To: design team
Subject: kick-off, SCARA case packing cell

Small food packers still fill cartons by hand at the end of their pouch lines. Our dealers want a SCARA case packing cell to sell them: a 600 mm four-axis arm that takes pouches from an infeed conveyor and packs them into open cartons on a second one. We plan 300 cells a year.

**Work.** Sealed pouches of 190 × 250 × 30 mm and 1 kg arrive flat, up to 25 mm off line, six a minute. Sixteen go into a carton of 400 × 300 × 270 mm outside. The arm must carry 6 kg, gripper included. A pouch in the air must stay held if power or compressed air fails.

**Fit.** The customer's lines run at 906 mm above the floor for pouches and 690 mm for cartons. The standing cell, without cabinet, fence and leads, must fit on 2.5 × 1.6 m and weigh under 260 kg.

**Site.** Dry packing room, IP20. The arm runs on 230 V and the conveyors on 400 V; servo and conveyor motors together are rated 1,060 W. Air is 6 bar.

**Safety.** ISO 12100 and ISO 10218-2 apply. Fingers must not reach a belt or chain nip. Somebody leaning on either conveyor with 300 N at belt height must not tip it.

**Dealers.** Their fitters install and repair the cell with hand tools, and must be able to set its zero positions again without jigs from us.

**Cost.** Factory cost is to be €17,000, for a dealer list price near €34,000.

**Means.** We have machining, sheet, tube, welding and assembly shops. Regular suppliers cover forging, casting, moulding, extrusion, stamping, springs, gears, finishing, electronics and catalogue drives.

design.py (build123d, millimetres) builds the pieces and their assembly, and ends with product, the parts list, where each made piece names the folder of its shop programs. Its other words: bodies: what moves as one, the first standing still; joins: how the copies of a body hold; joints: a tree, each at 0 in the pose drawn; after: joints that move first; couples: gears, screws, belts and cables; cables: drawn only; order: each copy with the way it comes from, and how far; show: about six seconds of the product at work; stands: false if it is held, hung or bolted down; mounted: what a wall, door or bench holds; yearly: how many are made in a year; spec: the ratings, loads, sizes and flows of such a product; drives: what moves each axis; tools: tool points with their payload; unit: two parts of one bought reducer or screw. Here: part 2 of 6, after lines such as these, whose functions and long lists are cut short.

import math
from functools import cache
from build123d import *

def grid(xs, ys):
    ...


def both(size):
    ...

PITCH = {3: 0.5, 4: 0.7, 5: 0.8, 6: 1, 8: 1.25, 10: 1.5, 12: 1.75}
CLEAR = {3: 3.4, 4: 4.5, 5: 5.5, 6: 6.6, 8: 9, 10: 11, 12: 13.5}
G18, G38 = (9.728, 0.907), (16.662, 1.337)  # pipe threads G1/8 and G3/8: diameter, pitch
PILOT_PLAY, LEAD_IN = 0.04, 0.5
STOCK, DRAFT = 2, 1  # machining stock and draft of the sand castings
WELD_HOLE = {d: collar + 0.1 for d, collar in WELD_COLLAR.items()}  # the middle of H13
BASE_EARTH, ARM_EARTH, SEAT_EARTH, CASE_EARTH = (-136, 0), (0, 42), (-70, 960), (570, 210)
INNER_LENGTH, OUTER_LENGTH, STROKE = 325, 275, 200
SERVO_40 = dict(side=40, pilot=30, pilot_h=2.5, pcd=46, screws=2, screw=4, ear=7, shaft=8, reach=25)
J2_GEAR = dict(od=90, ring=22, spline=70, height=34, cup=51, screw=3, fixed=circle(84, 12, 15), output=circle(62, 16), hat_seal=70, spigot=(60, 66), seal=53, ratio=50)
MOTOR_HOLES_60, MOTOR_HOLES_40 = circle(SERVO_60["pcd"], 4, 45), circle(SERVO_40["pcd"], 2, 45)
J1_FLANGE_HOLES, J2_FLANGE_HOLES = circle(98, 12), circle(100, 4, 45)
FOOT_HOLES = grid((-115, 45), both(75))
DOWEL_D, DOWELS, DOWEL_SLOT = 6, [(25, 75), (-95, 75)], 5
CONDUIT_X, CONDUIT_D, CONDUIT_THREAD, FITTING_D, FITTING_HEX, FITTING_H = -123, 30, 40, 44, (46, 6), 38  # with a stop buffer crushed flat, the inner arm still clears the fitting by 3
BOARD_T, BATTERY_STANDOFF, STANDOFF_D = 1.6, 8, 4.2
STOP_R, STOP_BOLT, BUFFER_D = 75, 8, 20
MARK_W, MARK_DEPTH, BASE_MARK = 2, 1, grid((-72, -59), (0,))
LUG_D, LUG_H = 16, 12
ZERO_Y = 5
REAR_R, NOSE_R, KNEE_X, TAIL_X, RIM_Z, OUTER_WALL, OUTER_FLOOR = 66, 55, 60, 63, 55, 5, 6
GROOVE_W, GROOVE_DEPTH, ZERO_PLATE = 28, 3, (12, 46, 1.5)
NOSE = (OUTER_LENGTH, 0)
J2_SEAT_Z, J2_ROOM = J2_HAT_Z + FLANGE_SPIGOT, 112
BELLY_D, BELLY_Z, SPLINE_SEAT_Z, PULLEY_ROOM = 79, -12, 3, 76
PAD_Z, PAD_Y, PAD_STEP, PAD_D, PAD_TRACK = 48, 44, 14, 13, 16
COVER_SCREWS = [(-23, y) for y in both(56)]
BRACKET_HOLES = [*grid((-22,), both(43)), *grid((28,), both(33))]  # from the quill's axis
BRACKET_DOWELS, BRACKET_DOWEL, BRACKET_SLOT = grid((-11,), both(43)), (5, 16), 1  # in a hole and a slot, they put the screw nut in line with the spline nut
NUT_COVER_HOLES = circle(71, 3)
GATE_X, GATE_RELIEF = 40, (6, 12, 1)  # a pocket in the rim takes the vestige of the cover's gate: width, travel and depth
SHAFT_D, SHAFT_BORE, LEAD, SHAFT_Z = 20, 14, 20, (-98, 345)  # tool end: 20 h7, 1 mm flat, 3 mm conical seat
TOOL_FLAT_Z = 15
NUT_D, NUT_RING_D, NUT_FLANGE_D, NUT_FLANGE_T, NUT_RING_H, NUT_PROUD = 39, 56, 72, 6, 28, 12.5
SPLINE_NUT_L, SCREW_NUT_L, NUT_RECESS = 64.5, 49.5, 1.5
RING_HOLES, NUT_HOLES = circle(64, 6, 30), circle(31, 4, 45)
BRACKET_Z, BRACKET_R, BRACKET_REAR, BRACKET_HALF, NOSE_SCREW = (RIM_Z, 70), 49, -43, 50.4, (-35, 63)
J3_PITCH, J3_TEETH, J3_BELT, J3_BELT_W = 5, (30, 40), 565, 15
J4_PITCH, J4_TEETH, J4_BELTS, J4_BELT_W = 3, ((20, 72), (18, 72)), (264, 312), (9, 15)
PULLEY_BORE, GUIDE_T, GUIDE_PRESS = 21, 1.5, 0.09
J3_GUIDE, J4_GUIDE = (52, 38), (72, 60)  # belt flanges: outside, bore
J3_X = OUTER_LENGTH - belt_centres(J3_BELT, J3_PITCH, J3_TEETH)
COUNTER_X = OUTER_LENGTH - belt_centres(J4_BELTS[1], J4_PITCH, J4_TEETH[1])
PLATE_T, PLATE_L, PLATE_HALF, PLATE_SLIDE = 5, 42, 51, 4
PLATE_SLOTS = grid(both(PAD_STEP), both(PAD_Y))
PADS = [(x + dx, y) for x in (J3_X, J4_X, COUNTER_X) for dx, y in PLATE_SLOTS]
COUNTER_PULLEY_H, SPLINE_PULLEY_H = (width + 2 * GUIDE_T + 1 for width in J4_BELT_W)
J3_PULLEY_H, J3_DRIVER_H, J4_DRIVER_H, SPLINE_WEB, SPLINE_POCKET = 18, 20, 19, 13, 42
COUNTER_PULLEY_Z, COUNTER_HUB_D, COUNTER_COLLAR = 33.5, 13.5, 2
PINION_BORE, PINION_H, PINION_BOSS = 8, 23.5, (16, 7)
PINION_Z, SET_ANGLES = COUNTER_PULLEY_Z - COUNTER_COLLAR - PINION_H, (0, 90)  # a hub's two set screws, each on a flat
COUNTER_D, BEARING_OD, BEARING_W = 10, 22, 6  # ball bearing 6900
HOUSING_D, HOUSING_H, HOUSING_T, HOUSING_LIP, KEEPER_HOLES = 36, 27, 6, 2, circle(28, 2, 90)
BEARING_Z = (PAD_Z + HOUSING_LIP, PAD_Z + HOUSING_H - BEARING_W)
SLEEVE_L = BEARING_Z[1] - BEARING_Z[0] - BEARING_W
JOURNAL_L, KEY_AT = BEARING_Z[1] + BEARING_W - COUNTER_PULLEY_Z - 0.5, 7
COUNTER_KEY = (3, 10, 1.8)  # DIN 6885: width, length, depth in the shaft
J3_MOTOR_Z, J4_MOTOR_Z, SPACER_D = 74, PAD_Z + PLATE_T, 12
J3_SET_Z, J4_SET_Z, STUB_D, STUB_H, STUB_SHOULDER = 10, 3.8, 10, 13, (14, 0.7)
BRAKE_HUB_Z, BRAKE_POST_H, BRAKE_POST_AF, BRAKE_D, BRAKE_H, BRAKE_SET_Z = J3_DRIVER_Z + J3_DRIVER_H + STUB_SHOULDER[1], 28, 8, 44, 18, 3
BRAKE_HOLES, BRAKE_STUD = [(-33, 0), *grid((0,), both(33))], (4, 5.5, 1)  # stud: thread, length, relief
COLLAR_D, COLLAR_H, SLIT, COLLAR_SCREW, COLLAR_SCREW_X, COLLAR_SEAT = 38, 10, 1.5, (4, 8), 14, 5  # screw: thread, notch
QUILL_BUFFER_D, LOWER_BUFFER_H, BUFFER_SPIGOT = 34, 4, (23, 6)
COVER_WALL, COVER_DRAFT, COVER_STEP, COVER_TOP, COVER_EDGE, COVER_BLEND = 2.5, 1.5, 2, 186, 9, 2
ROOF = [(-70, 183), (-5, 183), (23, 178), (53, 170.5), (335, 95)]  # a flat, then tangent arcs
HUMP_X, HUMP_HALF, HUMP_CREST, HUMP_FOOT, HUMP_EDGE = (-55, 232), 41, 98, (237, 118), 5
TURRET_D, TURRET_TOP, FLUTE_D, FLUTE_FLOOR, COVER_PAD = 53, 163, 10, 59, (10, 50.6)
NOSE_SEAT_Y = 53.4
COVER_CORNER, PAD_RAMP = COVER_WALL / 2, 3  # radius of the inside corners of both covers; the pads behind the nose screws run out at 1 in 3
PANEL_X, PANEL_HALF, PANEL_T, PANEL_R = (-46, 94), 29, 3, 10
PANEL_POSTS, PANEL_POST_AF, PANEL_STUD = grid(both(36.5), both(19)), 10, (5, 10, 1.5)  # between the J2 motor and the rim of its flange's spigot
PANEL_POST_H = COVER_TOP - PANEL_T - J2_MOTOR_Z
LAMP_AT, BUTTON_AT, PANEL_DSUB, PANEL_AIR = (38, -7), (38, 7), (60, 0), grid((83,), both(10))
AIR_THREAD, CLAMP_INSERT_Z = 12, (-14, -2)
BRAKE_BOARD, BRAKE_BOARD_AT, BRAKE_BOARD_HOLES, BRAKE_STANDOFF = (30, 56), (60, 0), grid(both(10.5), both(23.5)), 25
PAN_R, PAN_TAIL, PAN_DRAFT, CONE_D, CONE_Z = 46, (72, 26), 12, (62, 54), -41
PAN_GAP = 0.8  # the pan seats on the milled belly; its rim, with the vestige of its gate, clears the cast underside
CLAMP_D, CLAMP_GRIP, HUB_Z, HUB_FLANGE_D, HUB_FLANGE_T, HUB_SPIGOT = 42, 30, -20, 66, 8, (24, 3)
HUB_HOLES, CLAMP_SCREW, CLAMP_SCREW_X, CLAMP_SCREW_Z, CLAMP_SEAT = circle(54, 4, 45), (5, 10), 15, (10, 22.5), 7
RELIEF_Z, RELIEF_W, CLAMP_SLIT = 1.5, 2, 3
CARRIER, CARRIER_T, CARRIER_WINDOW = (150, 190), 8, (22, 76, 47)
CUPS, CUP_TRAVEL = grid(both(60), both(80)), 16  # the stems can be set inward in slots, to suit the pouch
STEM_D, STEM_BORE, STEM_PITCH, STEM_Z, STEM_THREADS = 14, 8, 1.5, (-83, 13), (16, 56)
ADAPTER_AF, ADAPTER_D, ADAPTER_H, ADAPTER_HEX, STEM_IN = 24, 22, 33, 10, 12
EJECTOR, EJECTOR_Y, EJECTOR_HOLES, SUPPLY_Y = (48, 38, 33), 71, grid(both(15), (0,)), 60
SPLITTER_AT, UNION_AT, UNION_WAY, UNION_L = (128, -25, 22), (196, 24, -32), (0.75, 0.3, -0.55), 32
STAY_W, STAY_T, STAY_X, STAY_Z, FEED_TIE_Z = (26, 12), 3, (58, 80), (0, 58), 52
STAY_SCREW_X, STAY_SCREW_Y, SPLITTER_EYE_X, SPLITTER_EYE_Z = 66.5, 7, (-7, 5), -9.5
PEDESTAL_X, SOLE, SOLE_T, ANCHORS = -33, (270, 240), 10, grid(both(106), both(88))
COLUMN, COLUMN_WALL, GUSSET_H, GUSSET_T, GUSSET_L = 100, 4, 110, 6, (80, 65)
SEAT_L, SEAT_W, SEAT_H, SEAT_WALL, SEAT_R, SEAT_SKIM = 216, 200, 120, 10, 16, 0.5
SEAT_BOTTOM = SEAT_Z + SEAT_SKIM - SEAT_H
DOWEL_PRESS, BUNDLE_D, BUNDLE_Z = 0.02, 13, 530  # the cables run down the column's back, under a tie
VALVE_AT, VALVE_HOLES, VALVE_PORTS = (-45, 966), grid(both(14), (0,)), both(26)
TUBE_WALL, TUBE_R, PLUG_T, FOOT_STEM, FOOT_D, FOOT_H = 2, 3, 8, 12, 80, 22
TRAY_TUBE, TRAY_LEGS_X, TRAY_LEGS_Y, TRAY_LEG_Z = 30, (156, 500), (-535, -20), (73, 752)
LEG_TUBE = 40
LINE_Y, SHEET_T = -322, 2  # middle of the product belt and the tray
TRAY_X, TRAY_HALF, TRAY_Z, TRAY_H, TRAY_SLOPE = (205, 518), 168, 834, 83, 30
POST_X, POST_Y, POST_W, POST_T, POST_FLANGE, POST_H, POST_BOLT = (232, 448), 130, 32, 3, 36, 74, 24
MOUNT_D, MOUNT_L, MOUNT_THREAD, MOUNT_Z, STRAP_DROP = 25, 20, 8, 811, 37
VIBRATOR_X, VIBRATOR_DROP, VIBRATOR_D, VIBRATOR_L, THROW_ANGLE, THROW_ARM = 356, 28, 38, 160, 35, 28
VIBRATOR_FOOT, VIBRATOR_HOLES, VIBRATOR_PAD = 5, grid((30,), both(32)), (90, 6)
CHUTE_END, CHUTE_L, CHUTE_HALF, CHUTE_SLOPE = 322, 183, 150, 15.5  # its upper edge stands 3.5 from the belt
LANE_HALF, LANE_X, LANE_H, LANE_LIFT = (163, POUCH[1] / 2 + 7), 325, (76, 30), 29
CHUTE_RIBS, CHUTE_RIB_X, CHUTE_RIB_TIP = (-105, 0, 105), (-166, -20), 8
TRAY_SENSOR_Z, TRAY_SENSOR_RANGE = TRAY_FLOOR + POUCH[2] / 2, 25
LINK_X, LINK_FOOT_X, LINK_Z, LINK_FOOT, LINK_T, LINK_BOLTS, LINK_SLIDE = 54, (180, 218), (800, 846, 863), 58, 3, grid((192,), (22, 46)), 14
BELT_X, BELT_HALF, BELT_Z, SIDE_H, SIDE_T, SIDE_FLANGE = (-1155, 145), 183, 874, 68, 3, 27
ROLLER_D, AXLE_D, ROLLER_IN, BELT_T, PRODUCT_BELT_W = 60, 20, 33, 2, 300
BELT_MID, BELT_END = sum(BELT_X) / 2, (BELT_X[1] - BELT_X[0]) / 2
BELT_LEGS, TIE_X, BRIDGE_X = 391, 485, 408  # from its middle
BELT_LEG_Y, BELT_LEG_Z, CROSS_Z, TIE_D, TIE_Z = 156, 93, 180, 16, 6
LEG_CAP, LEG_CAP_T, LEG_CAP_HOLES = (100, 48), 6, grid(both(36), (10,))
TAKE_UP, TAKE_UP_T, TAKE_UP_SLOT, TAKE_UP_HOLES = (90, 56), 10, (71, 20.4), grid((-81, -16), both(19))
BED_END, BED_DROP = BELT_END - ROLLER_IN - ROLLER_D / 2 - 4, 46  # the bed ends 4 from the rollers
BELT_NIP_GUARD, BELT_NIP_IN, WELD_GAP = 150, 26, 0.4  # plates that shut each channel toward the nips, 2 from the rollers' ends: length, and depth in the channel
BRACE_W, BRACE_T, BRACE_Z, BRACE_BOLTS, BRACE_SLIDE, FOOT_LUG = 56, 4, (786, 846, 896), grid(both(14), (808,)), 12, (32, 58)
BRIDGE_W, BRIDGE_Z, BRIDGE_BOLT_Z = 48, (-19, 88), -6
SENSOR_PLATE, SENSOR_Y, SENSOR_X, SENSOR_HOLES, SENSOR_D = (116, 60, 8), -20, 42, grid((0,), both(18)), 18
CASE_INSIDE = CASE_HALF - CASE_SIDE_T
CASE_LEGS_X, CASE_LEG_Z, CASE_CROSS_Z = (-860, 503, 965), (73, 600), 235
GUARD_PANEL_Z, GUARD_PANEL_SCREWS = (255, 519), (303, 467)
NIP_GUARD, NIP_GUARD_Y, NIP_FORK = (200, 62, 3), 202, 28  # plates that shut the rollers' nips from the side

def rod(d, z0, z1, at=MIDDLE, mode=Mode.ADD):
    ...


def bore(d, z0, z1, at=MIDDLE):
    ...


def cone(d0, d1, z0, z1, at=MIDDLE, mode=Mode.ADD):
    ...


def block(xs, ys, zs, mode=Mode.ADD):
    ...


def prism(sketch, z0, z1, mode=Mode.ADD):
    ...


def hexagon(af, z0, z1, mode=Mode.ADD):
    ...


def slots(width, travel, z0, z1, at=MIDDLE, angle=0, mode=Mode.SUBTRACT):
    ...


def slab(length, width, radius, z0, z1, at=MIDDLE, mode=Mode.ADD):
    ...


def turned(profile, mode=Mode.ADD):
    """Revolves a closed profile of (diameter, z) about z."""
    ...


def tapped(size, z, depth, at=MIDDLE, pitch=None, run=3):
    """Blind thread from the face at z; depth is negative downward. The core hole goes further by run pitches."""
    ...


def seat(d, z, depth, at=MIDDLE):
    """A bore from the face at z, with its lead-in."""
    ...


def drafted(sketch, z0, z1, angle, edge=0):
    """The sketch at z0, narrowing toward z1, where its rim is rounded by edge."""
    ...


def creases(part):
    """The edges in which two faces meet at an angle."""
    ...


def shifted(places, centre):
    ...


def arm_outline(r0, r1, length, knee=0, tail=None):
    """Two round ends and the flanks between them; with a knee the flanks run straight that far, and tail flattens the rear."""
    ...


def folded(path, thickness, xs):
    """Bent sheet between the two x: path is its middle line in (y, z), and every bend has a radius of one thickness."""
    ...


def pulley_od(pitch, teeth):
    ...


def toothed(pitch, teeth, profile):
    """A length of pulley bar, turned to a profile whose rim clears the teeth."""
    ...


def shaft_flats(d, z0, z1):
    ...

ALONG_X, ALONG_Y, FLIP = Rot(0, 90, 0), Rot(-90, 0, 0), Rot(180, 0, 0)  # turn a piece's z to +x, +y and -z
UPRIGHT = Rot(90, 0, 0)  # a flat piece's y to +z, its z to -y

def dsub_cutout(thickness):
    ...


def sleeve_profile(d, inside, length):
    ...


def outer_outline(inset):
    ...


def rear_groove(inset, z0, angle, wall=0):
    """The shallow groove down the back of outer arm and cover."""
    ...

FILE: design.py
@cache
def outer_arm_casting():
    """The outer arm as cast: a tub with seats for the elbow and the spline nut, and pads for the belt drives."""
    top = RIM_Z + STOCK
    with BuildSketch() as pads:
        for x, y in PADS:
            with Locations((x, y + math.copysign(6, y))):
                SlotCenterToCenter(12, PAD_D + 2, rotation=90)
    with BuildSketch() as pillars:
        for x, y in [*shifted(BRACKET_HOLES[2:], NOSE), *COVER_SCREWS]:
            out = Vector(x - (OUTER_LENGTH if x > KNEE_X else 0), y).normalized()
            with Locations(Vector(x, y) + out * 5):
                SlotCenterToCenter(10, PAD_D + 2, rotation=math.degrees(math.atan2(out.Y, out.X)))
        for (screw, y), (pin, _) in zip(BRACKET_HOLES, BRACKET_DOWELS):
            with Locations((OUTER_LENGTH + (screw + pin) / 2, y + math.copysign(6, y))):
                RectangleRounded(pin - screw + PAD_D + 2, 12 + PAD_D + 2, 7)
    with BuildSketch() as boss:
        front = J3_X - SERVO_40["side"] / 2 - PLATE_SLIDE / 2 - 0.5
        Polygon((-70, -70), (front - 25, -70), (front, -30), (front, 30), (front - 25, 70), (-70, 70), align=None)
    with BuildSketch() as spine:
        with Locations((-TAIL_X, 0)):
            RectangleRounded(2 * (GROOVE_DEPTH + OUTER_WALL + STOCK), GROOVE_W + 2 * (OUTER_WALL + STOCK), 6)
    with BuildPart() as room:
        add(drafted(outer_outline(OUTER_WALL + 1), top, OUTER_FLOOR, DRAFT))
        fillet(room.edges().group_by(Axis.Z)[0], 3)
        add(drafted(pads.sketch, OUTER_FLOOR, PAD_Z + STOCK, 1.5 * DRAFT), mode=Mode.SUBTRACT)
        add(drafted(pillars.sketch, OUTER_FLOOR, top, 1.5 * DRAFT), mode=Mode.SUBTRACT)
        add(drafted(boss.sketch, OUTER_FLOOR, J2_SEAT_Z + STOCK, 2 * DRAFT), mode=Mode.SUBTRACT)
        add(drafted(spine.sketch, OUTER_FLOOR, top, DRAFT), mode=Mode.SUBTRACT)
    with BuildPart() as arm:
        add(drafted(outer_outline(0), OUTER_FLOOR, top, DRAFT))
        add(drafted(outer_outline(0), OUTER_FLOOR, 0, DRAFT, 4))
        add(rear_groove(0, OUTER_FLOOR, DRAFT), mode=Mode.SUBTRACT)
        add(room.part, mode=Mode.SUBTRACT)
        cone(BELLY_D + 1, BELLY_D, 1, BELLY_Z - STOCK, [NOSE])
        cone(LUG_D + 0.5, LUG_D - 0.2, 1, -LUG_H, [(STOP_R, 0)])
        for d, at, z0, z1 in ((J2_GEAR["od"], (0, 0), 0, J2_SEAT_Z + STOCK), (NUT_RING_D, NOSE, BELLY_Z - STOCK, OUTER_FLOOR + 1)):
            for z in (z0, z1):
                cone(d - 2 * STOCK - 1, d - 2 * STOCK, OUTER_FLOOR, z, [at], Mode.SUBTRACT)
    return arm.part


BRACKET_DOWEL_Z = RIM_Z - BRACKET_DOWEL[1] / 2
PAD_RUN = (J3_X - PLATE_L / 2, COUNTER_X + PLATE_L / 2)
GATE_RELIEF_Y = REAR_R - COVER_STEP - GATE_RELIEF[0] / 2
ZERO_PLACE = Pos(-TAIL_X + GROOVE_DEPTH, ZERO_Y, OUTER_FLOOR) * Rot(0, DRAFT, 0) * Pos(0, 0, ZERO_PLATE[1] / 2 + 1) * Rot(0, -90, 0)


@cache
def make_outer_arm():
    with BuildPart() as arm:
        add(outer_arm_casting())
        block((-70, OUTER_LENGTH + 70), both(70), (BELLY_Z, RIM_Z), Mode.INTERSECT)
        bore(J2_ROOM, J2_SEAT_Z, RIM_Z)
        seat(J2_GEAR["od"], J2_SEAT_Z, -J2_SEAT_Z)
        tapped(5, J2_SEAT_Z, -9.5, J2_FLANGE_HOLES)
        slots(PAD_TRACK, PAD_RUN[1] - PAD_RUN[0], PAD_Z, RIM_Z, grid((sum(PAD_RUN) / 2,), both(PAD_Y)))
        tapped(5, PAD_Z, -12.5, PADS)
        tapped(4, RIM_Z, -9.5, COVER_SCREWS)
        slots(*GATE_RELIEF[:2], RIM_Z - GATE_RELIEF[2], RIM_Z, [(GATE_X, GATE_RELIEF_Y)])
        with Locations(NOSE):
            bore(PULLEY_ROOM, SPLINE_SEAT_Z, RIM_Z)
            seat(NUT_RING_D, SPLINE_SEAT_Z, BELLY_Z - SPLINE_SEAT_Z)
            bore(4, BELLY_Z, SPLINE_SEAT_Z, RING_HOLES)
            tapped(5, RIM_Z, -11.5, BRACKET_HOLES)
            bore(BRACKET_DOWEL[0] - DOWEL_PRESS, RIM_Z, BRACKET_DOWEL_Z - 1.5, BRACKET_DOWELS)
            bore(BRACKET_DOWEL[0] - 0.2, RIM_Z, BRACKET_DOWEL_Z - 2.5, BRACKET_DOWELS)
            tapped(3, BELLY_Z, 7, NUT_COVER_HOLES)
    return arm.part


@cache
def make_zero_plate():
    with BuildPart() as plate:
        slab(ZERO_PLATE[1], ZERO_PLATE[0], 1, 0, ZERO_PLATE[2])
        slots(MARK_W, 8, 0, ZERO_PLATE[2], [(-ZERO_PLATE[1] / 2, 0)])
    return plate.part


def cover_form(wall):
    """The cover's outside, or with its wall the room inside."""
    with BuildSketch(Plane.XZ) as roof:
        with BuildLine():
            line = [(x, z - 1.05 * wall) for x, z in ROOF]
            run = Line(*line[:2])
            for point in line[2:]:
                run = TangentArc(run @ 1, point, tangent=run % 1)
            Polyline(line[-1], (ROOF[-1][0], 0), (ROOF[0][0], 0), line[0])
        make_face()
    with BuildSketch(Plane.XZ) as crest:
        with BuildLine():
            flat = Line((ROOF[0][0], COVER_TOP - wall), (HUMP_CREST, COVER_TOP - wall))
            fall = TangentArc(flat @ 1, (HUMP_FOOT[0] - 0.7 * wall, HUMP_FOOT[1] - 0.7 * wall), tangent=(1, 0))
            Polyline(fall @ 1, (HUMP_FOOT[0], 0), (ROOF[0][0], 0), flat @ 0)
        make_face()
    with BuildSketch() as hump_plan:
        with Locations((sum(HUMP_X) / 2, 0)):
            RectangleRounded(HUMP_X[1] - HUMP_X[0] - 2 * wall, 2 * (HUMP_HALF - wall), 24 - wall)
    with BuildPart() as hump:
        add(drafted(hump_plan.sketch, 90, COVER_TOP + 10, COVER_DRAFT))
        extrude(crest.sketch, REAR_R + 10, both=True, mode=Mode.INTERSECT)
        fillet([e for e in hump.edges() if e.bounding_box().min.Z > 100 and not (abs(e.center().Y) < 1 and abs(e.center().X - HUMP_CREST) < 1)], HUMP_EDGE - wall)
    with BuildPart() as form:
        add(drafted(outer_outline(COVER_STEP + wall), RIM_Z, COVER_TOP + 10, COVER_DRAFT))
        extrude(roof.sketch, REAR_R + 10, both=True, mode=Mode.INTERSECT)
        fillet([e for e in form.edges() if e.bounding_box().min.Z > RIM_Z + 10], COVER_EDGE - wall)
        cone(TURRET_D - 2 * wall, TURRET_D - 2 * wall - 3.5, 95, TURRET_TOP, [NOSE])
        fillet([e for e in form.edges(Select.LAST) if e.bounding_box().max.Z < TURRET_TOP - 1], COVER_BLEND + wall)
        add(hump.part)
        fillet([e for e in form.edges(Select.LAST) if e.is_interior], COVER_BLEND + wall)
        add(rear_groove(COVER_STEP, RIM_Z, COVER_DRAFT, wall), mode=Mode.SUBTRACT)
        floor, rise = RIM_Z if wall else FLUTE_FLOOR, 2 * math.tan(math.radians(COVER_DRAFT))
        cone(FLUTE_D + 2 * wall, FLUTE_D + 2 * wall + rise * (COVER_TOP - floor), floor, COVER_TOP, COVER_SCREWS, Mode.SUBTRACT)
        if wall:  # where groove and flutes meet the wall
            fillet([e for e in creases(form.part) if e.center().X < 0 and e.center().Z > RIM_Z + 1], COVER_CORNER)
    return form.part


@cache
def cover_outside():
    return cover_form(0)


@cache
def cover_inside():
    """The room under the cover, with the panel's window and the pads behind the nose screws."""
    with BuildSketch() as window:
        with Locations((sum(PANEL_X) / 2, 0)):
            RectangleRounded(PANEL_X[1] - PANEL_X[0] + 2, 2 * PANEL_HALF + 2, PANEL_R + 1)
    with BuildSketch() as pads:
        with Locations((OUTER_LENGTH + NOSE_SCREW[0], COVER_PAD[1])):
            Polygon(*grid(both(COVER_PAD[0] / 2), (0,)), *grid(both(-COVER_PAD[0] / 2 - 5 * PAD_RAMP), (5,)), align=None)
        mirror(about=Plane.XZ)
    with BuildPart() as room:
        add(cover_form(COVER_WALL))
        add(drafted(window.sketch, COVER_TOP - 2 * COVER_WALL, COVER_TOP, 2 * COVER_DRAFT))
        add(drafted(pads.sketch, RIM_Z, COVER_TOP, -0.5), mode=Mode.SUBTRACT)
    return room.part


@cache
def make_cover():
    with BuildPart() as cover:
        add(cover_outside())
        add(cover_inside(), mode=Mode.SUBTRACT)
        bore(CLEAR[4], RIM_Z, FLUTE_FLOOR, COVER_SCREWS)
        with Locations(Pos(OUTER_LENGTH + NOSE_SCREW[0], 0, NOSE_SCREW[1]) * ALONG_Y):
            bore(CLEAR[4], *both(REAR_R))
            for side in both(1):
                bore(9, side * NOSE_SEAT_Y, side * REAR_R)
    return cover.part


@cache
def nut_cover_form(wall):
    """A shallow pan under the nose, with a cone round the spline nut; with its wall, the room inside and the holes. Origin on the quill's axis."""
    floor, (wide, narrow) = BELLY_Z - COVER_WALL + wall, (d - 2 * wall for d in CONE_D)
    pan = arm_outline(PAN_R - wall, PAN_TAIL[1] - wall, PAN_TAIL[0]).rotate(Axis.Z, 180)
    with BuildPart() as form:
        add(drafted(pan, -PAN_GAP, floor, PAN_DRAFT, 1 if wall else 3))
        turned([(0, floor), (wide, floor), (wide - 1, BELLY_Z - 8.5), (narrow, CONE_Z + 3 + wall / 2), (narrow - 6 + wall, CONE_Z + wall), (0, CONE_Z + wall)])
        fillet([e for e in form.edges().filter_by(GeomType.CIRCLE) if abs(e.radius - wide / 2) < 0.01 and abs(e.center().Z - floor) < 0.01], COVER_CORNER + wall)
        if wall:
            rod(NUT_D + 2, CONE_Z, CONE_Z + wall)
            rod(CLEAR[3], floor - wall, floor, NUT_COVER_HOLES)
    return form.part


@cache
def make_nut_cover():
    with BuildPart() as cover:
        add(nut_cover_form(0))
        add(nut_cover_form(COVER_WALL), mode=Mode.SUBTRACT)
    return cover.part


@cache
def make_user_panel():
    with BuildPart() as panel:
        slab(PANEL_X[1] - PANEL_X[0], 2 * PANEL_HALF, PANEL_R, 0, PANEL_T, [(sum(PANEL_X) / 2, 0)])
        bore(CONDUIT_THREAD + 0.5, 0, PANEL_T)
        bore(CLEAR[4], 0, PANEL_T, PANEL_POSTS)
        bore(8.3, 0, PANEL_T, [LAMP_AT, BUTTON_AT])
        bore(AIR_THREAD + 0.3, 0, PANEL_T, PANEL_AIR)
        with Locations(Pos(*PANEL_DSUB) * Rot(0, 0, 90)):
            dsub_cutout(PANEL_T)
        bore(STANDOFF_D, 0, PANEL_T, shifted(BRAKE_BOARD_HOLES, BRAKE_BOARD_AT))
    return panel.part


def stud_profile(stud, stud_l, relief):
    """A threaded stud under z = 0, with a relief at the shoulder."""
    core = stud - 1.5 * PITCH[stud]
    return [(0, -stud_l), (stud - 1, -stud_l), (stud, 0.5 - stud_l), (stud, -relief), (core, -relief), (core, 0), (0, 0)]


def post(flats, height, *stud):
    with BuildPart() as part:
        hexagon(flats, 0, height)
        turned(stud_profile(*stud))
        tapped(4, height, -9)
    return part.part


@cache
def make_panel_post():
    return post(PANEL_POST_AF, PANEL_POST_H, *PANEL_STUD)


@cache
def make_brake_post():
    return post(BRAKE_POST_AF, BRAKE_POST_H, *BRAKE_STUD)


# ================================================================ belt drives of lift and roll
def bracket_outline():
    with BuildSketch() as outline:
        Circle(BRACKET_R)
        with Locations((BRACKET_REAR - 10, 0)):
            Rectangle(20, 2 * BRACKET_R, mode=Mode.SUBTRACT)
        Polygon((BRACKET_REAR, -BRACKET_HALF), (-15, -BRACKET_HALF), (0, -BRACKET_R), (0, BRACKET_R), (-15, BRACKET_HALF), (BRACKET_REAR, BRACKET_HALF), align=None)
    return outline.sketch


@cache
def make_nut_bracket():
    height = BRACKET_Z[1] - BRACKET_Z[0]
    with BuildPart() as bracket:
        prism(bracket_outline(), 0, height)
        seat(NUT_RING_D, height, -height)
        bore(4, 0, height, RING_HOLES)
        bore(CLEAR[5], 0, height, BRACKET_HOLES)
        bore(BRACKET_DOWEL[0], 0, height, BRACKET_DOWELS[:1])
        slots(BRACKET_DOWEL[0], BRACKET_SLOT, 0, height, BRACKET_DOWELS[1:], 90)
        with Locations(Pos(NOSE_SCREW[0], 0, NOSE_SCREW[1] - RIM_Z) * ALONG_Y):
            for side in both(1):
                tapped(4, side * BRACKET_HALF, -side * 9)
    return bracket.part


def motor_plate():
    slab(PLATE_L + PLATE_SLIDE, 2 * PLATE_HALF, 3, 0, PLATE_T)
    slots(CLEAR[5], PLATE_SLIDE, 0, PLATE_T, PLATE_SLOTS)
    bore(SERVO_40["pilot"] + 0.2, 0, PLATE_T)
    bore(SERVO_40["screw"], 0, PLATE_T, MOTOR_HOLES_40)


@cache
def make_j4_plate():
    with BuildPart() as plate:
        motor_plate()
    return plate.part


@cache
def make_j3_plate():
    with BuildPart() as plate:
        slots(12, 20, 0, PLATE_T, [(BRAKE_HOLES[0][0] + 10, 0)], mode=Mode.ADD)
        motor_plate()
        bore(4, 0, PLATE_T, BRAKE_HOLES)
    return plate.part


SPACER = sleeve_profile(SPACER_D, CLEAR[5], J3_MOTOR_Z - PAD_Z)
INNER_SLEEVE = sleeve_profile(COUNTER_HUB_D, COUNTER_D + 0.2, SLEEVE_L)
OUTER_SLEEVE = sleeve_profile(BEARING_OD - 0.2, BEARING_OD - 3, SLEEVE_L)
PULLEY_SPACER_L = BEARING_Z[0] - COUNTER_PULLEY_Z - COUNTER_PULLEY_H
PULLEY_SPACER = sleeve_profile(COUNTER_HUB_D, COUNTER_D + 0.2, PULLEY_SPACER_L)


def lathe_piece(profile):
    with BuildPart() as part:
        turned(profile)
    return part.part


@cache
def make_plate_spacer():
    return lathe_piece(SPACER)


@cache
def make_inner_sleeve():
    return lathe_piece(INNER_SLEEVE)


@cache
def make_pulley_spacer():
    """Between the counter pulley and the lower bearing, whose inner ring it meets all round."""
    return lathe_piece(PULLEY_SPACER)


@cache
def make_outer_sleeve():
    return lathe_piece(OUTER_SLEEVE)


@cache
def make_j3_belt_flange():
    return lathe_piece(sleeve_profile(*J3_GUIDE, GUIDE_T))


@cache
def make_j4_belt_flange():
    return lathe_piece(sleeve_profile(*J4_GUIDE, GUIDE_T))


@cache
def make_bearing_housing():
    with BuildPart() as housing:
        slab(PLATE_L + PLATE_SLIDE, 2 * PLATE_HALF, 3, 0, HOUSING_T)
        rod(HOUSING_D, HOUSING_T, HOUSING_H)
        slots(CLEAR[5], PLATE_SLIDE, 0, HOUSING_T, PLATE_SLOTS)
        seat(BEARING_OD, HOUSING_H, HOUSING_LIP - HOUSING_H)
        bore(BEARING_OD - 3, 0, HOUSING_LIP)
        tapped(4, HOUSING_H, -9.5, KEEPER_HOLES)
    return housing.part


def stepped_rim(od, guide, height):
    """Rim of a pulley, with a step at each end for its pressed-on belt flange."""
    step = guide[1] + GUIDE_PRESS
    return [(step, 0), (step, GUIDE_T), (od, GUIDE_T), (od, height - GUIDE_T), (step, height - GUIDE_T), (step, height)]


J3_OD, J4_OD = [pulley_od(J3_PITCH, n) for n in J3_TEETH], [[pulley_od(J4_PITCH, n) for n in pair] for pair in J4_TEETH]
NUT_PILOT = [(PULLEY_BORE, NUT_RECESS), (NUT_D, NUT_RECESS), (NUT_D, 0)]
SPIGOT_TOP, STUB_Z = J3_PULLEY_H + BUFFER_SPIGOT[1], (J3_DRIVER_H + STUB_SHOULDER[1], J3_DRIVER_H + STUB_H)
SCREW_PULLEY = [(J3_OD[1] + 1, 0), (J3_OD[1] + 1, J3_PULLEY_H), (BUFFER_SPIGOT[0], J3_PULLEY_H), (BUFFER_SPIGOT[0], SPIGOT_TOP), (PULLEY_BORE, SPIGOT_TOP), *NUT_PILOT]
SPLINE_PULLEY = [*stepped_rim(J4_OD[1][1] + 1, J4_GUIDE, SPLINE_PULLEY_H), (SPLINE_POCKET, SPLINE_PULLEY_H), (SPLINE_POCKET, SPLINE_WEB), (PULLEY_BORE, SPLINE_WEB), *NUT_PILOT]
COUNTER_PULLEY = [*stepped_rim(J4_OD[0][1] + 1, J4_GUIDE, COUNTER_PULLEY_H), (COUNTER_D, COUNTER_PULLEY_H), (COUNTER_D, 0)]
J3_DRIVER = [*stepped_rim(J3_OD[0] + 1, J3_GUIDE, J3_DRIVER_H), (STUB_SHOULDER[0], J3_DRIVER_H), (STUB_SHOULDER[0], STUB_Z[0]), *grid((STUB_D - PILOT_PLAY,), STUB_Z), (4, STUB_Z[1]),
             (4, J3_DRIVER_H), (SERVO_40["shaft"], J3_DRIVER_H - 0.5), (SERVO_40["shaft"], 0)]
J4_DRIVER = sleeve_profile(J4_OD[0][0] + 1, SERVO_40["shaft"], J4_DRIVER_H)
PINION_SEAT = (PINION_Z - COUNTER_PULLEY_Z, -COUNTER_COLLAR)
COUNTERSHAFT = [(0, PINION_SEAT[0]), *grid((PINION_BORE - 0.01,), PINION_SEAT), (COUNTER_HUB_D, -COUNTER_COLLAR), (COUNTER_HUB_D, 0),
                (COUNTER_D - 0.01, 0), (COUNTER_D - 0.01, JOURNAL_L - LEAD_IN), (COUNTER_D - 1, JOURNAL_L), (0, JOURNAL_L)]
PULLEY_SINK = 4.5


@cache
def make_screw_pulley():
    with BuildPart() as pulley:
        toothed(J3_PITCH, J3_TEETH[1], SCREW_PULLEY)
        bore(CLEAR[4], 0, J3_PULLEY_H, NUT_HOLES)
        bore(7.5, J3_PULLEY_H - PULLEY_SINK, J3_PULLEY_H, NUT_HOLES)
    return pulley.part

@cache
def make_spline_pulley():
    with BuildPart() as pulley:
        toothed(J4_PITCH, J4_TEETH[1][1], SPLINE_PULLEY)
        bore(CLEAR[4], 0, SPLINE_WEB, NUT_HOLES)
    return pulley.part


COUNTER_KEYWAY = COUNTER_D / 2 + COUNTER_KEY[0] - COUNTER_KEY[2] + 0.2


@cache
def make_counter_pulley():
    with BuildPart() as pulley:
        toothed(J4_PITCH, J4_TEETH[0][1], COUNTER_PULLEY)
        block((0, COUNTER_KEYWAY), both(COUNTER_KEY[0] / 2), (0, COUNTER_PULLEY_H), Mode.SUBTRACT)
    return pulley.part


def motor_pulley(profile, pitch, teeth, screw_z):
    toothed(pitch, teeth, profile)
    with Locations(Pos(0, 0, screw_z) * ALONG_X):
        bore(4, 0, pulley_od(pitch, teeth) / 2 + 1)


@cache
def make_j3_motor_pulley():
    with BuildPart() as pulley:
        motor_pulley(J3_DRIVER, J3_PITCH, J3_TEETH[0], J3_SET_Z)
        shaft_flats(STUB_D, *STUB_Z)
    return pulley.part


@cache
def make_j4_motor_pulley():
    with BuildPart() as pulley:
        motor_pulley(J4_DRIVER, J4_PITCH, J4_TEETH[0][0], J4_SET_Z)
    return pulley.part


def keyseat(d, key, z):
    with Locations(Pos(0, 0, z) * ALONG_X):
        slots(key[0], key[1] - key[0], d / 2 - key[2], d / 2)


@cache
def make_countershaft():
    with BuildPart() as shaft:
        turned(COUNTERSHAFT)
        shaft_flats(PINION_BORE, PINION_SEAT[0], PINION_SEAT[0] + PINION_BOSS[1])
        keyseat(COUNTER_D, COUNTER_KEY, KEY_AT)
        tapped(4, JOURNAL_L, -10.5)
    return shaft.part


def pinch_screw(x, z, size, head, seat_y):
    """Notch for the head, clearance hole and thread for a screw along y, across a slit in y = 0."""
    with Locations(Pos(x, 0, z) * ALONG_Y):
        slots(head, head, seat_y, 30, [(head / 2, 0)])
        bore(CLEAR[size], 0, seat_y)
        bore(size, -30, 0)


COLLAR = sleeve_profile(COLLAR_D, SHAFT_D, COLLAR_H)


@cache
def make_stop_collar():
    with BuildPart() as collar:
        turned(COLLAR)
        block((0, COLLAR_D), both(SLIT / 2), (0, COLLAR_H), Mode.SUBTRACT)
        pinch_screw(COLLAR_SCREW_X, COLLAR_H / 2, *COLLAR_SCREW, COLLAR_SEAT)
    return collar.part


# ================================================================ gripper
HUB = [(SHAFT_BORE, HUB_Z - HUB_SPIGOT[1]), (HUB_SPIGOT[0], HUB_Z - HUB_SPIGOT[1]), (HUB_SPIGOT[0], HUB_Z), (HUB_FLANGE_D, HUB_Z), (HUB_FLANGE_D, HUB_Z + HUB_FLANGE_T),
       (CLAMP_D, HUB_Z + HUB_FLANGE_T), (CLAMP_D, CLAMP_GRIP - 1), (CLAMP_D - 2, CLAMP_GRIP), (SHAFT_D + 1, CLAMP_GRIP), (SHAFT_D, CLAMP_GRIP - LEAD_IN), (SHAFT_D, 0), (SHAFT_BORE, 0)]


@cache
def make_gripper_hub():
    with BuildPart() as hub:
        turned(HUB)
        block((0, CLAMP_D), both(CLAMP_D), (RELIEF_Z, RELIEF_Z + RELIEF_W), Mode.SUBTRACT)
        block((0, CLAMP_D), both(CLAMP_SLIT / 2), (RELIEF_Z + RELIEF_W, CLAMP_GRIP), Mode.SUBTRACT)
        for z in CLAMP_SCREW_Z:
            pinch_screw(CLAMP_SCREW_X, z, *CLAMP_SCREW, CLAMP_SEAT)
        with Locations(Pos(0, 0, TOOL_FLAT_Z) * ALONG_X):
            bore(4, -CLAMP_D / 2, 0)
        bore(5, HUB_Z, HUB_Z + HUB_FLANGE_T, HUB_HOLES)
    return hub.part


EJECTOR_SCREWS = [(x, y) for x, _ in EJECTOR_HOLES for y in both(EJECTOR_Y)]
STAY_SCREWS, SIGNAL_TEE_AT = [(STAY_SCREW_X, SPLITTER_AT[1] + y) for y in both(STAY_SCREW_Y)], (-STAY_SCREW_X, 0)
STAY_FACE = SPLITTER_AT[0] + SPLITTER_EYE_X[0]
STAY_PATH = [*grid(STAY_X, (HUB_Z + STAY_T / 2,)), *grid((STAY_FACE - STAY_T / 2,), STAY_Z)]


@cache
def make_gripper_plate():
    with BuildPart() as plate:
        slab(*CARRIER, 15, 0, CARRIER_T)
        slab(*CARRIER_WINDOW[:2], 10, 0, CARRIER_T, grid(both(CARRIER_WINDOW[2]), (0,)), Mode.SUBTRACT)
        bore(HUB_SPIGOT[0] + 0.3, 0, CARRIER_T)
        bore(CLEAR[5], 0, CARRIER_T, HUB_HOLES)
        slots(STEM_D + 0.5, CUP_TRAVEL, 0, CARRIER_T, [(x - math.copysign(CUP_TRAVEL / 2, x), y) for x, y in CUPS])
        bore(CLEAR[4], 0, CARRIER_T, EJECTOR_SCREWS)
        bore(4, 0, CARRIER_T, [*STAY_SCREWS, SIGNAL_TEE_AT])
    return plate.part


@cache
def make_hose_stay():
    """y runs out from the quill. It narrows along the slope that takes it over the carton's rim."""
    (wide, narrow), slope = (w / 2 for w in STAY_W), Vector(STAY_PATH[2]) - Vector(STAY_PATH[1])
    with BuildSketch() as waste:
        Polygon((wide, 2 * STAY_T), (wide, STAY_FACE), (narrow, STAY_FACE), (narrow, slope.length - 2 * STAY_T), align=None)
        mirror(about=Plane.YZ)
    with BuildPart() as stay:
        folded(STAY_PATH, STAY_T, both(wide))
        with Locations(Pos(0, *STAY_PATH[1]) * Rot(math.degrees(math.atan2(slope.Y, slope.X)), 0, 0)):
            prism(waste.sketch, *both(STAY_FACE), Mode.SUBTRACT)
        bore(CLEAR[4], HUB_Z, HUB_Z + STAY_T, grid(both(STAY_SCREW_Y), (STAY_SCREW_X,)))
        with Locations(Pos(0, STAY_FACE, SPLITTER_AT[2] + SPLITTER_EYE_Z) * UPRIGHT):
            bore(4, 0, STAY_T)
    return stay.part


STEM_L = STEM_Z[1] - STEM_Z[0]
STEM = [(STEM_BORE, 0), (STEM_D - 2, 0), (STEM_D, 1), (STEM_D, STEM_L - 1), (STEM_D - 2, STEM_L), (STEM_BORE, STEM_L)]


@cache
def make_cup_stem():
    with BuildPart() as stem:
        turned(STEM)
        tapped(G18[0], STEM_L, -9, pitch=G18[1])
    return stem.part


@cache
def make_cup_adapter():
    with BuildPart() as adapter:
        rod(ADAPTER_D, 0, ADAPTER_H - ADAPTER_HEX)
        hexagon(ADAPTER_AF, ADAPTER_H - ADAPTER_HEX, ADAPTER_H)
        bore(STEM_D - STEM_PITCH, 0, ADAPTER_H)
        bore(STEM_D, ADAPTER_H - 15, ADAPTER_H)
        tapped(G38[0], 0, 11, pitch=G38[1])
    return adapter.part


# ================================================================ pedestal and frames
def square_tube(side, length, wall=TUBE_WALL, radius=TUBE_R):
    with BuildPart() as tube:
        slab(side, side, radius, 0, length)
        slab(side - 2 * wall, side - 2 * wall, radius - wall, 0, length, mode=Mode.SUBTRACT)
    return tube.part


@cache
def make_sole_plate():
    with BuildPart() as plate:
        slab(*SOLE, 5, 0, SOLE_T)
        bore(CLEAR[12], 0, SOLE_T, [*ANCHORS, (0, 0)])
    return plate.part


COLUMN_L = SEAT_BOTTOM - SOLE_T
BRACE_X = BELT_MID + TIE_X
COLUMN_HOLES = shifted(BRACE_BOLTS, (BRACE_X - PEDESTAL_X, -SOLE_T))


@cache
def make_column():
    with BuildPart() as column:
        add(square_tube(COLUMN, COLUMN_L, COLUMN_WALL, 2 * COLUMN_WALL))
        with Locations(UPRIGHT):
            bore(8, 0, COLUMN, COLUMN_HOLES)
    return column.part


def gusset(length):
    with BuildPart() as plate:
        with BuildSketch():
            Polygon((8, 0), (length, 0), (length, 6), (6, GUSSET_H), (0, GUSSET_H), (0, 8), align=None)
        extrude(amount=GUSSET_T)
    return plate.part


@cache
def make_long_gusset():
    return gusset(GUSSET_L[0])


@cache
def make_short_gusset():
    return gusset(GUSSET_L[1])


SEAT_HOLES, SEAT_DOWELS = (shifted(places, (-PEDESTAL_X, 0)) for places in (FOOT_HOLES, DOWELS))
VALVE_FACE = Pos(VALVE_AT[0] - PEDESTAL_X, -SEAT_W / 2, VALVE_AT[1] - SEAT_BOTTOM) * Rot(90, 0, 0)
SEAT_EARTH_FACE = Pos(SEAT_EARTH[0] - PEDESTAL_X, SEAT_W / 2, SEAT_EARTH[1] - SEAT_BOTTOM) * ALONG_Y


@cache
def make_robot_seat():
    top = SEAT_H - SEAT_SKIM
    with BuildPart() as tube:
        with Locations(Pos(0, 0, SEAT_H / 2) * ALONG_X):
            slab(SEAT_H, SEAT_W, SEAT_R, *both(SEAT_L / 2))
            slab(SEAT_H - 2 * SEAT_WALL, SEAT_W - 2 * SEAT_WALL, SEAT_R - SEAT_WALL, *both(SEAT_L / 2), mode=Mode.SUBTRACT)
        block(both(SEAT_L), both(SEAT_W), (top, SEAT_H), Mode.SUBTRACT)
        bore(8, top - SEAT_WALL, top, SEAT_HOLES)
        bore(DOWEL_D - DOWEL_PRESS, top - SEAT_WALL, top, SEAT_DOWELS)
        with Locations(SEAT_EARTH_FACE):
            bore(6, -SEAT_WALL, 0)
        with Locations(VALVE_FACE):
            bore(4, -SEAT_WALL, 0, VALVE_HOLES)
    return tube.part


TRAY_SPAN = (TRAY_LEGS_X[1] - TRAY_LEGS_X[0], TRAY_LEGS_Y[1] - TRAY_LEGS_Y[0])
TRAY_MID = (sum(TRAY_LEGS_X) / 2, sum(TRAY_LEGS_Y) / 2)
CASE_LEG_Y = CASE_INSIDE - LEG_TUBE / 2
TUBES = {  # side and length
    "tray_leg": (TRAY_TUBE, TRAY_LEG_Z[1] - TRAY_LEG_Z[0]),
    "tray_end_rail": (TRAY_TUBE, TRAY_SPAN[0] - TRAY_TUBE),
    "tray_side_rail": (TRAY_TUBE, TRAY_SPAN[1] - TRAY_TUBE),
    "belt_leg": (LEG_TUBE, BELT_Z - SIDE_H / 2 - LEG_CAP_T - BELT_LEG_Z),
    "belt_cross_tube": (LEG_TUBE, 2 * BELT_LEG_Y - LEG_TUBE),
    "case_leg": (LEG_TUBE, CASE_LEG_Z[1] - CASE_LEG_Z[0]),
    "case_cross_tube": (LEG_TUBE, 2 * CASE_LEG_Y - LEG_TUBE),
}


@cache
def make_tray_leg():
    return square_tube(*TUBES["tray_leg"])


@cache
def make_tray_end_rail():
    return square_tube(*TUBES["tray_end_rail"])


@cache
def make_tray_side_rail():
    return square_tube(*TUBES["tray_side_rail"])


@cache
def make_belt_leg():
    return square_tube(*TUBES["belt_leg"])


@cache
def make_belt_cross_tube():
    return square_tube(*TUBES["belt_cross_tube"])


@cache
def make_case_leg():
    return square_tube(*TUBES["case_leg"])


@cache
def make_panel_leg():
    with BuildPart() as leg:
        add(make_case_leg())
        with Locations(UPRIGHT):
            bore(5, 0, LEG_TUBE, grid((0,), [z - CASE_LEG_Z[0] for z in GUARD_PANEL_SCREWS]))
    return leg.part


@cache
def make_case_cross_tube():
    return square_tube(*TUBES["case_cross_tube"])


def foot_plate(side):
    with BuildPart() as plate:
        slab(side, side, TUBE_R, 0, PLUG_T)
        bore(FOOT_STEM, 0, PLUG_T)
    return plate.part


@cache
def make_small_foot_plate():
    return foot_plate(TRAY_TUBE)


@cache
def make_large_foot_plate():
    return foot_plate(LEG_TUBE)


# ================================================================ tray
POST_BOLTS = grid(POST_X, [LINE_Y + y for y in both(POST_Y + POST_BOLT)])
TRAY_L = TRAY_X[1] - TRAY_X[0]
TRAY_PATH = [(-TRAY_HALF, TRAY_H), (-TRAY_HALF, TRAY_SLOPE), (TRAY_SLOPE - TRAY_HALF, SHEET_T / 2), (TRAY_HALF - TRAY_SLOPE, SHEET_T / 2), (TRAY_HALF, TRAY_SLOPE), (TRAY_HALF, TRAY_H)]
POST_PATH = [(-POST_FLANGE, POST_T / 2), (0, POST_T / 2), (0, POST_H)]
DECK_TOP, STRAP_HALF = TRAY_LEG_Z[1] + SHEET_T, POST_Y - MOUNT_L - POST_T
STRAP_PATH = [(-STRAP_HALF, -STRAP_DROP), (-STRAP_HALF, -POST_T / 2), (STRAP_HALF, -POST_T / 2), (STRAP_HALF, -STRAP_DROP)]
LANE_ANGLE = math.atan2(LANE_HALF[0] - LANE_HALF[1], LANE_X - TRAY_X[0])
LINK_Y = LINE_Y + BELT_HALF + TAKE_UP_T
LINK_PATH = [(LINK_T / 2, LINK_Z[2]), (LINK_T / 2, DECK_TOP + LINK_T / 2), (LINK_FOOT, DECK_TOP + LINK_T / 2)]
LINK_HOLES = [(BELT_X[1] + x, BELT_Z + z) for x, z in TAKE_UP_HOLES if z < 0]


@cache
def make_deck():
    with BuildPart() as deck:
        slab(TRAY_SPAN[0] + TRAY_TUBE, TRAY_SPAN[1] + TRAY_TUBE, TUBE_R, 0, SHEET_T)
        bore(CLEAR[6], 0, SHEET_T, shifted(POST_BOLTS + shifted(LINK_BOLTS, (0, LINK_Y)), (-TRAY_MID[0], -TRAY_MID[1])))
    return deck.part


@cache
def make_tray():
    with BuildPart() as tray:
        folded(TRAY_PATH, SHEET_T, (0, TRAY_L))
    return tray.part


@cache
def make_tray_end():
    half, foot = TRAY_HALF + SHEET_T / 2, TRAY_HALF - TRAY_SLOPE + SHEET_T / 2
    with BuildPart() as end:
        with BuildSketch():
            Polygon((-half, TRAY_H), (-half, TRAY_SLOPE - 1), (-foot, 0), (foot, 0), (half, TRAY_SLOPE - 1), (half, TRAY_H), align=None)
        extrude(amount=SHEET_T)
        bore(SENSOR_D + 0.4, 0, SHEET_T, [(0, TRAY_SENSOR_Z - TRAY_Z)])
    return end.part


@cache
def make_chute():
    """Origin under its lower edge, which narrows between the guides."""
    slope, closing = math.radians(CHUTE_SLOPE), math.tan(LANE_ANGLE)
    narrow = LANE_HALF[1] + (LANE_X - CHUTE_END - SHEET_T * math.sin(slope)) * closing - SHEET_T / 2 * (1 / math.cos(LANE_ANGLE) - 1)
    edge = [(0, narrow), ((narrow - CHUTE_HALF) / closing / math.cos(slope), CHUTE_HALF), (-CHUTE_L, CHUTE_HALF)]
    with BuildPart() as chute:
        with BuildSketch():
            Polygon(*edge, *[(x, -y) for x, y in edge[::-1]], align=None)
        extrude(amount=SHEET_T)
    return chute.part


@cache
def make_chute_rib():
    """Stands on the tray's floor and reaches out past its mouth. Origin under the chute's lower edge; y up."""
    (tip, toe), rise = CHUTE_RIB_X, -math.tan(math.radians(CHUTE_SLOPE))
    with BuildPart() as rib:
        with BuildSketch():
            Polygon((toe, 0), (toe, toe * rise), (tip, tip * rise), (tip, tip * rise - CHUTE_RIB_TIP), (TRAY_X[0] - CHUTE_END, 0), align=None)
        extrude(amount=SHEET_T)
    return rib.part


def lane_path(side):
    mouth, lane = (side * (half + SHEET_T / 2) for half in LANE_HALF)
    return [(TRAY_X[0], mouth), (LANE_X, lane), (TRAY_X[1], lane)]


def tray_guide(side):
    """x runs up from the tray's floor, y along the flow. The wing at the mouth rises over the tray's sloping side."""
    path, (high, low), wing = lane_path(side), LANE_H, (LANE_X - TRAY_X[0]) / math.cos(LANE_ANGLE)
    with BuildSketch() as waste:
        Polygon((low, TRAY_L), (low, -10), (high, 30 - wing), (high, TRAY_L), align=None)
        Polygon((0, -10), (0, -wing), (LANE_LIFT, -wing), align=None)
    with BuildPart() as guide:
        folded(path, SHEET_T, (0, high))
        with Locations(Pos(0, *path[1]) * Rot(-side * math.degrees(LANE_ANGLE), 0, 0)):
            prism(waste.sketch, *both(TRAY_HALF), Mode.SUBTRACT)
    return guide.part


@cache
def make_near_tray_guide():
    return tray_guide(-1)


@cache
def make_far_tray_guide():
    return tray_guide(1)


@cache
def make_tray_post():
    with BuildPart() as part:
        folded(POST_PATH, POST_T, both(POST_W / 2))
        bore(CLEAR[6], 0, POST_T, [(0, -POST_BOLT)])
        with Locations(UPRIGHT):
            bore(CLEAR[6], *both(POST_T), [(0, MOUNT_Z - DECK_TOP)])
    return part.part


@cache
def make_tray_strap():
    with BuildPart() as strap:
        folded(STRAP_PATH, POST_T, both(POST_W / 2))
        with Locations(UPRIGHT):
            bore(CLEAR[6], *both(POST_Y), [(0, MOUNT_Z - TRAY_Z)])
    return strap.part


@cache
def make_vibrator_pad():
    """Spreads the vibrator's force along the floor, from strap to strap; origin over the vibrator's axis."""
    with BuildPart() as pad:
        block((POST_X[0] + POST_W / 2 - VIBRATOR_X, POST_X[1] - POST_W / 2 - VIBRATOR_X), both(VIBRATOR_PAD[0] / 2), (0, VIBRATOR_PAD[1]))
        bore(5, 0, VIBRATOR_PAD[1], VIBRATOR_HOLES)
    return pad.part


@cache
def make_tray_link():
    """x and z as in the cell; y from the face of the take-up plate."""
    (knee, under, _), heel = LINK_Z, LINK_FOOT_X[0]
    with BuildSketch() as waste:
        Polygon((LINK_X, 0), (heel, 0), (heel, knee), (heel + knee - under, under), (LINK_X, under), align=None)
    with BuildPart() as link:
        folded(LINK_PATH, LINK_T, (LINK_X, LINK_FOOT_X[1]))
        slots(CLEAR[6], LINK_SLIDE, DECK_TOP, DECK_TOP + LINK_T, shifted(LINK_BOLTS, (LINK_SLIDE / 2, 0)))
        with Locations(UPRIGHT):
            prism(waste.sketch, -LINK_FOOT, 0, Mode.SUBTRACT)
            bore(CLEAR[6], -LINK_T, 0, LINK_HOLES)
    return link.part


# ================================================================ product conveyor
SIDE_PATH = [(SIDE_FLANGE, (SIDE_H - SIDE_T) / 2), (SIDE_T / 2, (SIDE_H - SIDE_T) / 2), (SIDE_T / 2, (SIDE_T - SIDE_H) / 2), (SIDE_FLANGE, (SIDE_T - SIDE_H) / 2)]
BRIDGE_HOLES = grid(both(BRIDGE_X), (BRIDGE_BOLT_Z,))  # the far side's spare one takes the earth bolt
SIDE_M6 = [(end * (BELT_END + x), z) for end in both(1) for x, z in TAKE_UP_HOLES]
SIDE_LEG_HOLES = [(leg + x, BELT_HALF - BELT_LEG_Y - y) for leg in both(BELT_LEGS) for x, y in LEG_CAP_HOLES]
BED_PATH = [(-PRODUCT_BELT_W / 2, -BED_DROP), (-PRODUCT_BELT_W / 2, -SHEET_T / 2), (PRODUCT_BELT_W / 2, -SHEET_T / 2), (PRODUCT_BELT_W / 2, -BED_DROP)]
BRIDGE_HALF = BELT_HALF + SIDE_T / 2
BRIDGE_PATH = [(-BRIDGE_HALF, BRIDGE_Z[0]), (-BRIDGE_HALF, BRIDGE_Z[1] - SIDE_T / 2), (BRIDGE_HALF, BRIDGE_Z[1] - SIDE_T / 2), (BRIDGE_HALF, BRIDGE_Z[0])]
TIE_L = 2 * (BELT_HALF - SIDE_T)
BRACE_Y = (LINE_Y + BELT_HALF + BRACE_T / 2, -(COLUMN + BRACE_T) / 2)
BRACE_PATH = [(BRACE_Y[0], BRACE_Z[2]), (BRACE_Y[0], BRACE_Z[1]), (BRACE_Y[1], BRACE_Z[1]), (BRACE_Y[1], BRACE_Z[0])]


def axle_slot(end, z0, z1, way=1, height=0):
    """The slot, open at the end, in which a roller's axle is taken up."""
    slab(2 * TAKE_UP_SLOT[0], TAKE_UP_SLOT[1], 2, z0, z1, [(way * end, height)], Mode.SUBTRACT)


@cache
def make_belt_side():
    with BuildPart() as side:
        folded(SIDE_PATH, SIDE_T, both(BELT_END))
        with Locations(UPRIGHT):
            for way in both(1):
                axle_slot(BELT_END, -SIDE_T, 0, way)
            bore(CLEAR[6], -SIDE_T, 0, SIDE_M6)
            bore(WELD_HOLE[6], -SIDE_T, 0, BRIDGE_HOLES)
            bore(CLEAR[8], -SIDE_T, 0, grid(both(TIE_X), (TIE_Z,)))
        bore(WELD_HOLE[6], -SIDE_H / 2, SIDE_T - SIDE_H / 2, SIDE_LEG_HOLES)
    return side.part


@cache
def make_belt_bed():
    with BuildPart() as bed:
        folded(BED_PATH, SHEET_T, both(BED_END))
        with Locations(UPRIGHT):
            bore(TIE_D + 0.3, *both(BELT_HALF), grid(both(TIE_X), (TIE_Z - ROLLER_D / 2,)))
    return bed.part


@cache
def make_belt_nip_guard():
    """Origin at the end of the side channel; the roller's spindle slides in its slot."""
    with BuildPart() as guard:
        slab(BELT_NIP_GUARD, SIDE_H - 2 * SIDE_T - WELD_GAP, 2, 0, SIDE_T, [(-BELT_NIP_GUARD / 2, 0)])
        slots(NIP_FORK, 2 * ROLLER_IN, 0, SIDE_T)
    return guard.part


@cache
def make_belt_brace():
    """From the end of a tie rod to the column; y and z as in the cell. Its slots leave room for levelling."""
    with BuildPart() as brace:
        folded(BRACE_PATH, BRACE_T, both(BRACE_W / 2))
        with Locations(UPRIGHT):
            slots(CLEAR[8], BRACE_SLIDE, 0, -LINE_Y, [(0, BELT_Z + TIE_Z)])
            slots(CLEAR[8], BRACE_SLIDE, 0, -LINE_Y, BRACE_BOLTS, 90)
    return brace.part


def tie_rod(length, size):
    with BuildPart() as tie:
        rod(TIE_D, 0, length)
        tapped(size, 0, 2 * size)
        tapped(size, length, -2 * size)
    return tie.part


@cache
def make_tie_rod():
    return tie_rod(TIE_L, 8)


@cache
def make_leg_cap():
    with BuildPart() as cap:
        slab(*LEG_CAP, 5, 0, LEG_CAP_T)
        bore(CLEAR[6], 0, LEG_CAP_T, LEG_CAP_HOLES)
    return cap.part


def fork_plate(thickness, hole):
    with BuildPart() as plate:
        slab(*TAKE_UP, 8, 0, thickness, [(-TAKE_UP[0] / 2, 0)])
        axle_slot(0, 0, thickness)
        bore(hole, 0, thickness, TAKE_UP_HOLES)
    return plate.part


@cache
def make_take_up_plate():
    return fork_plate(TAKE_UP_T, CLEAR[6])
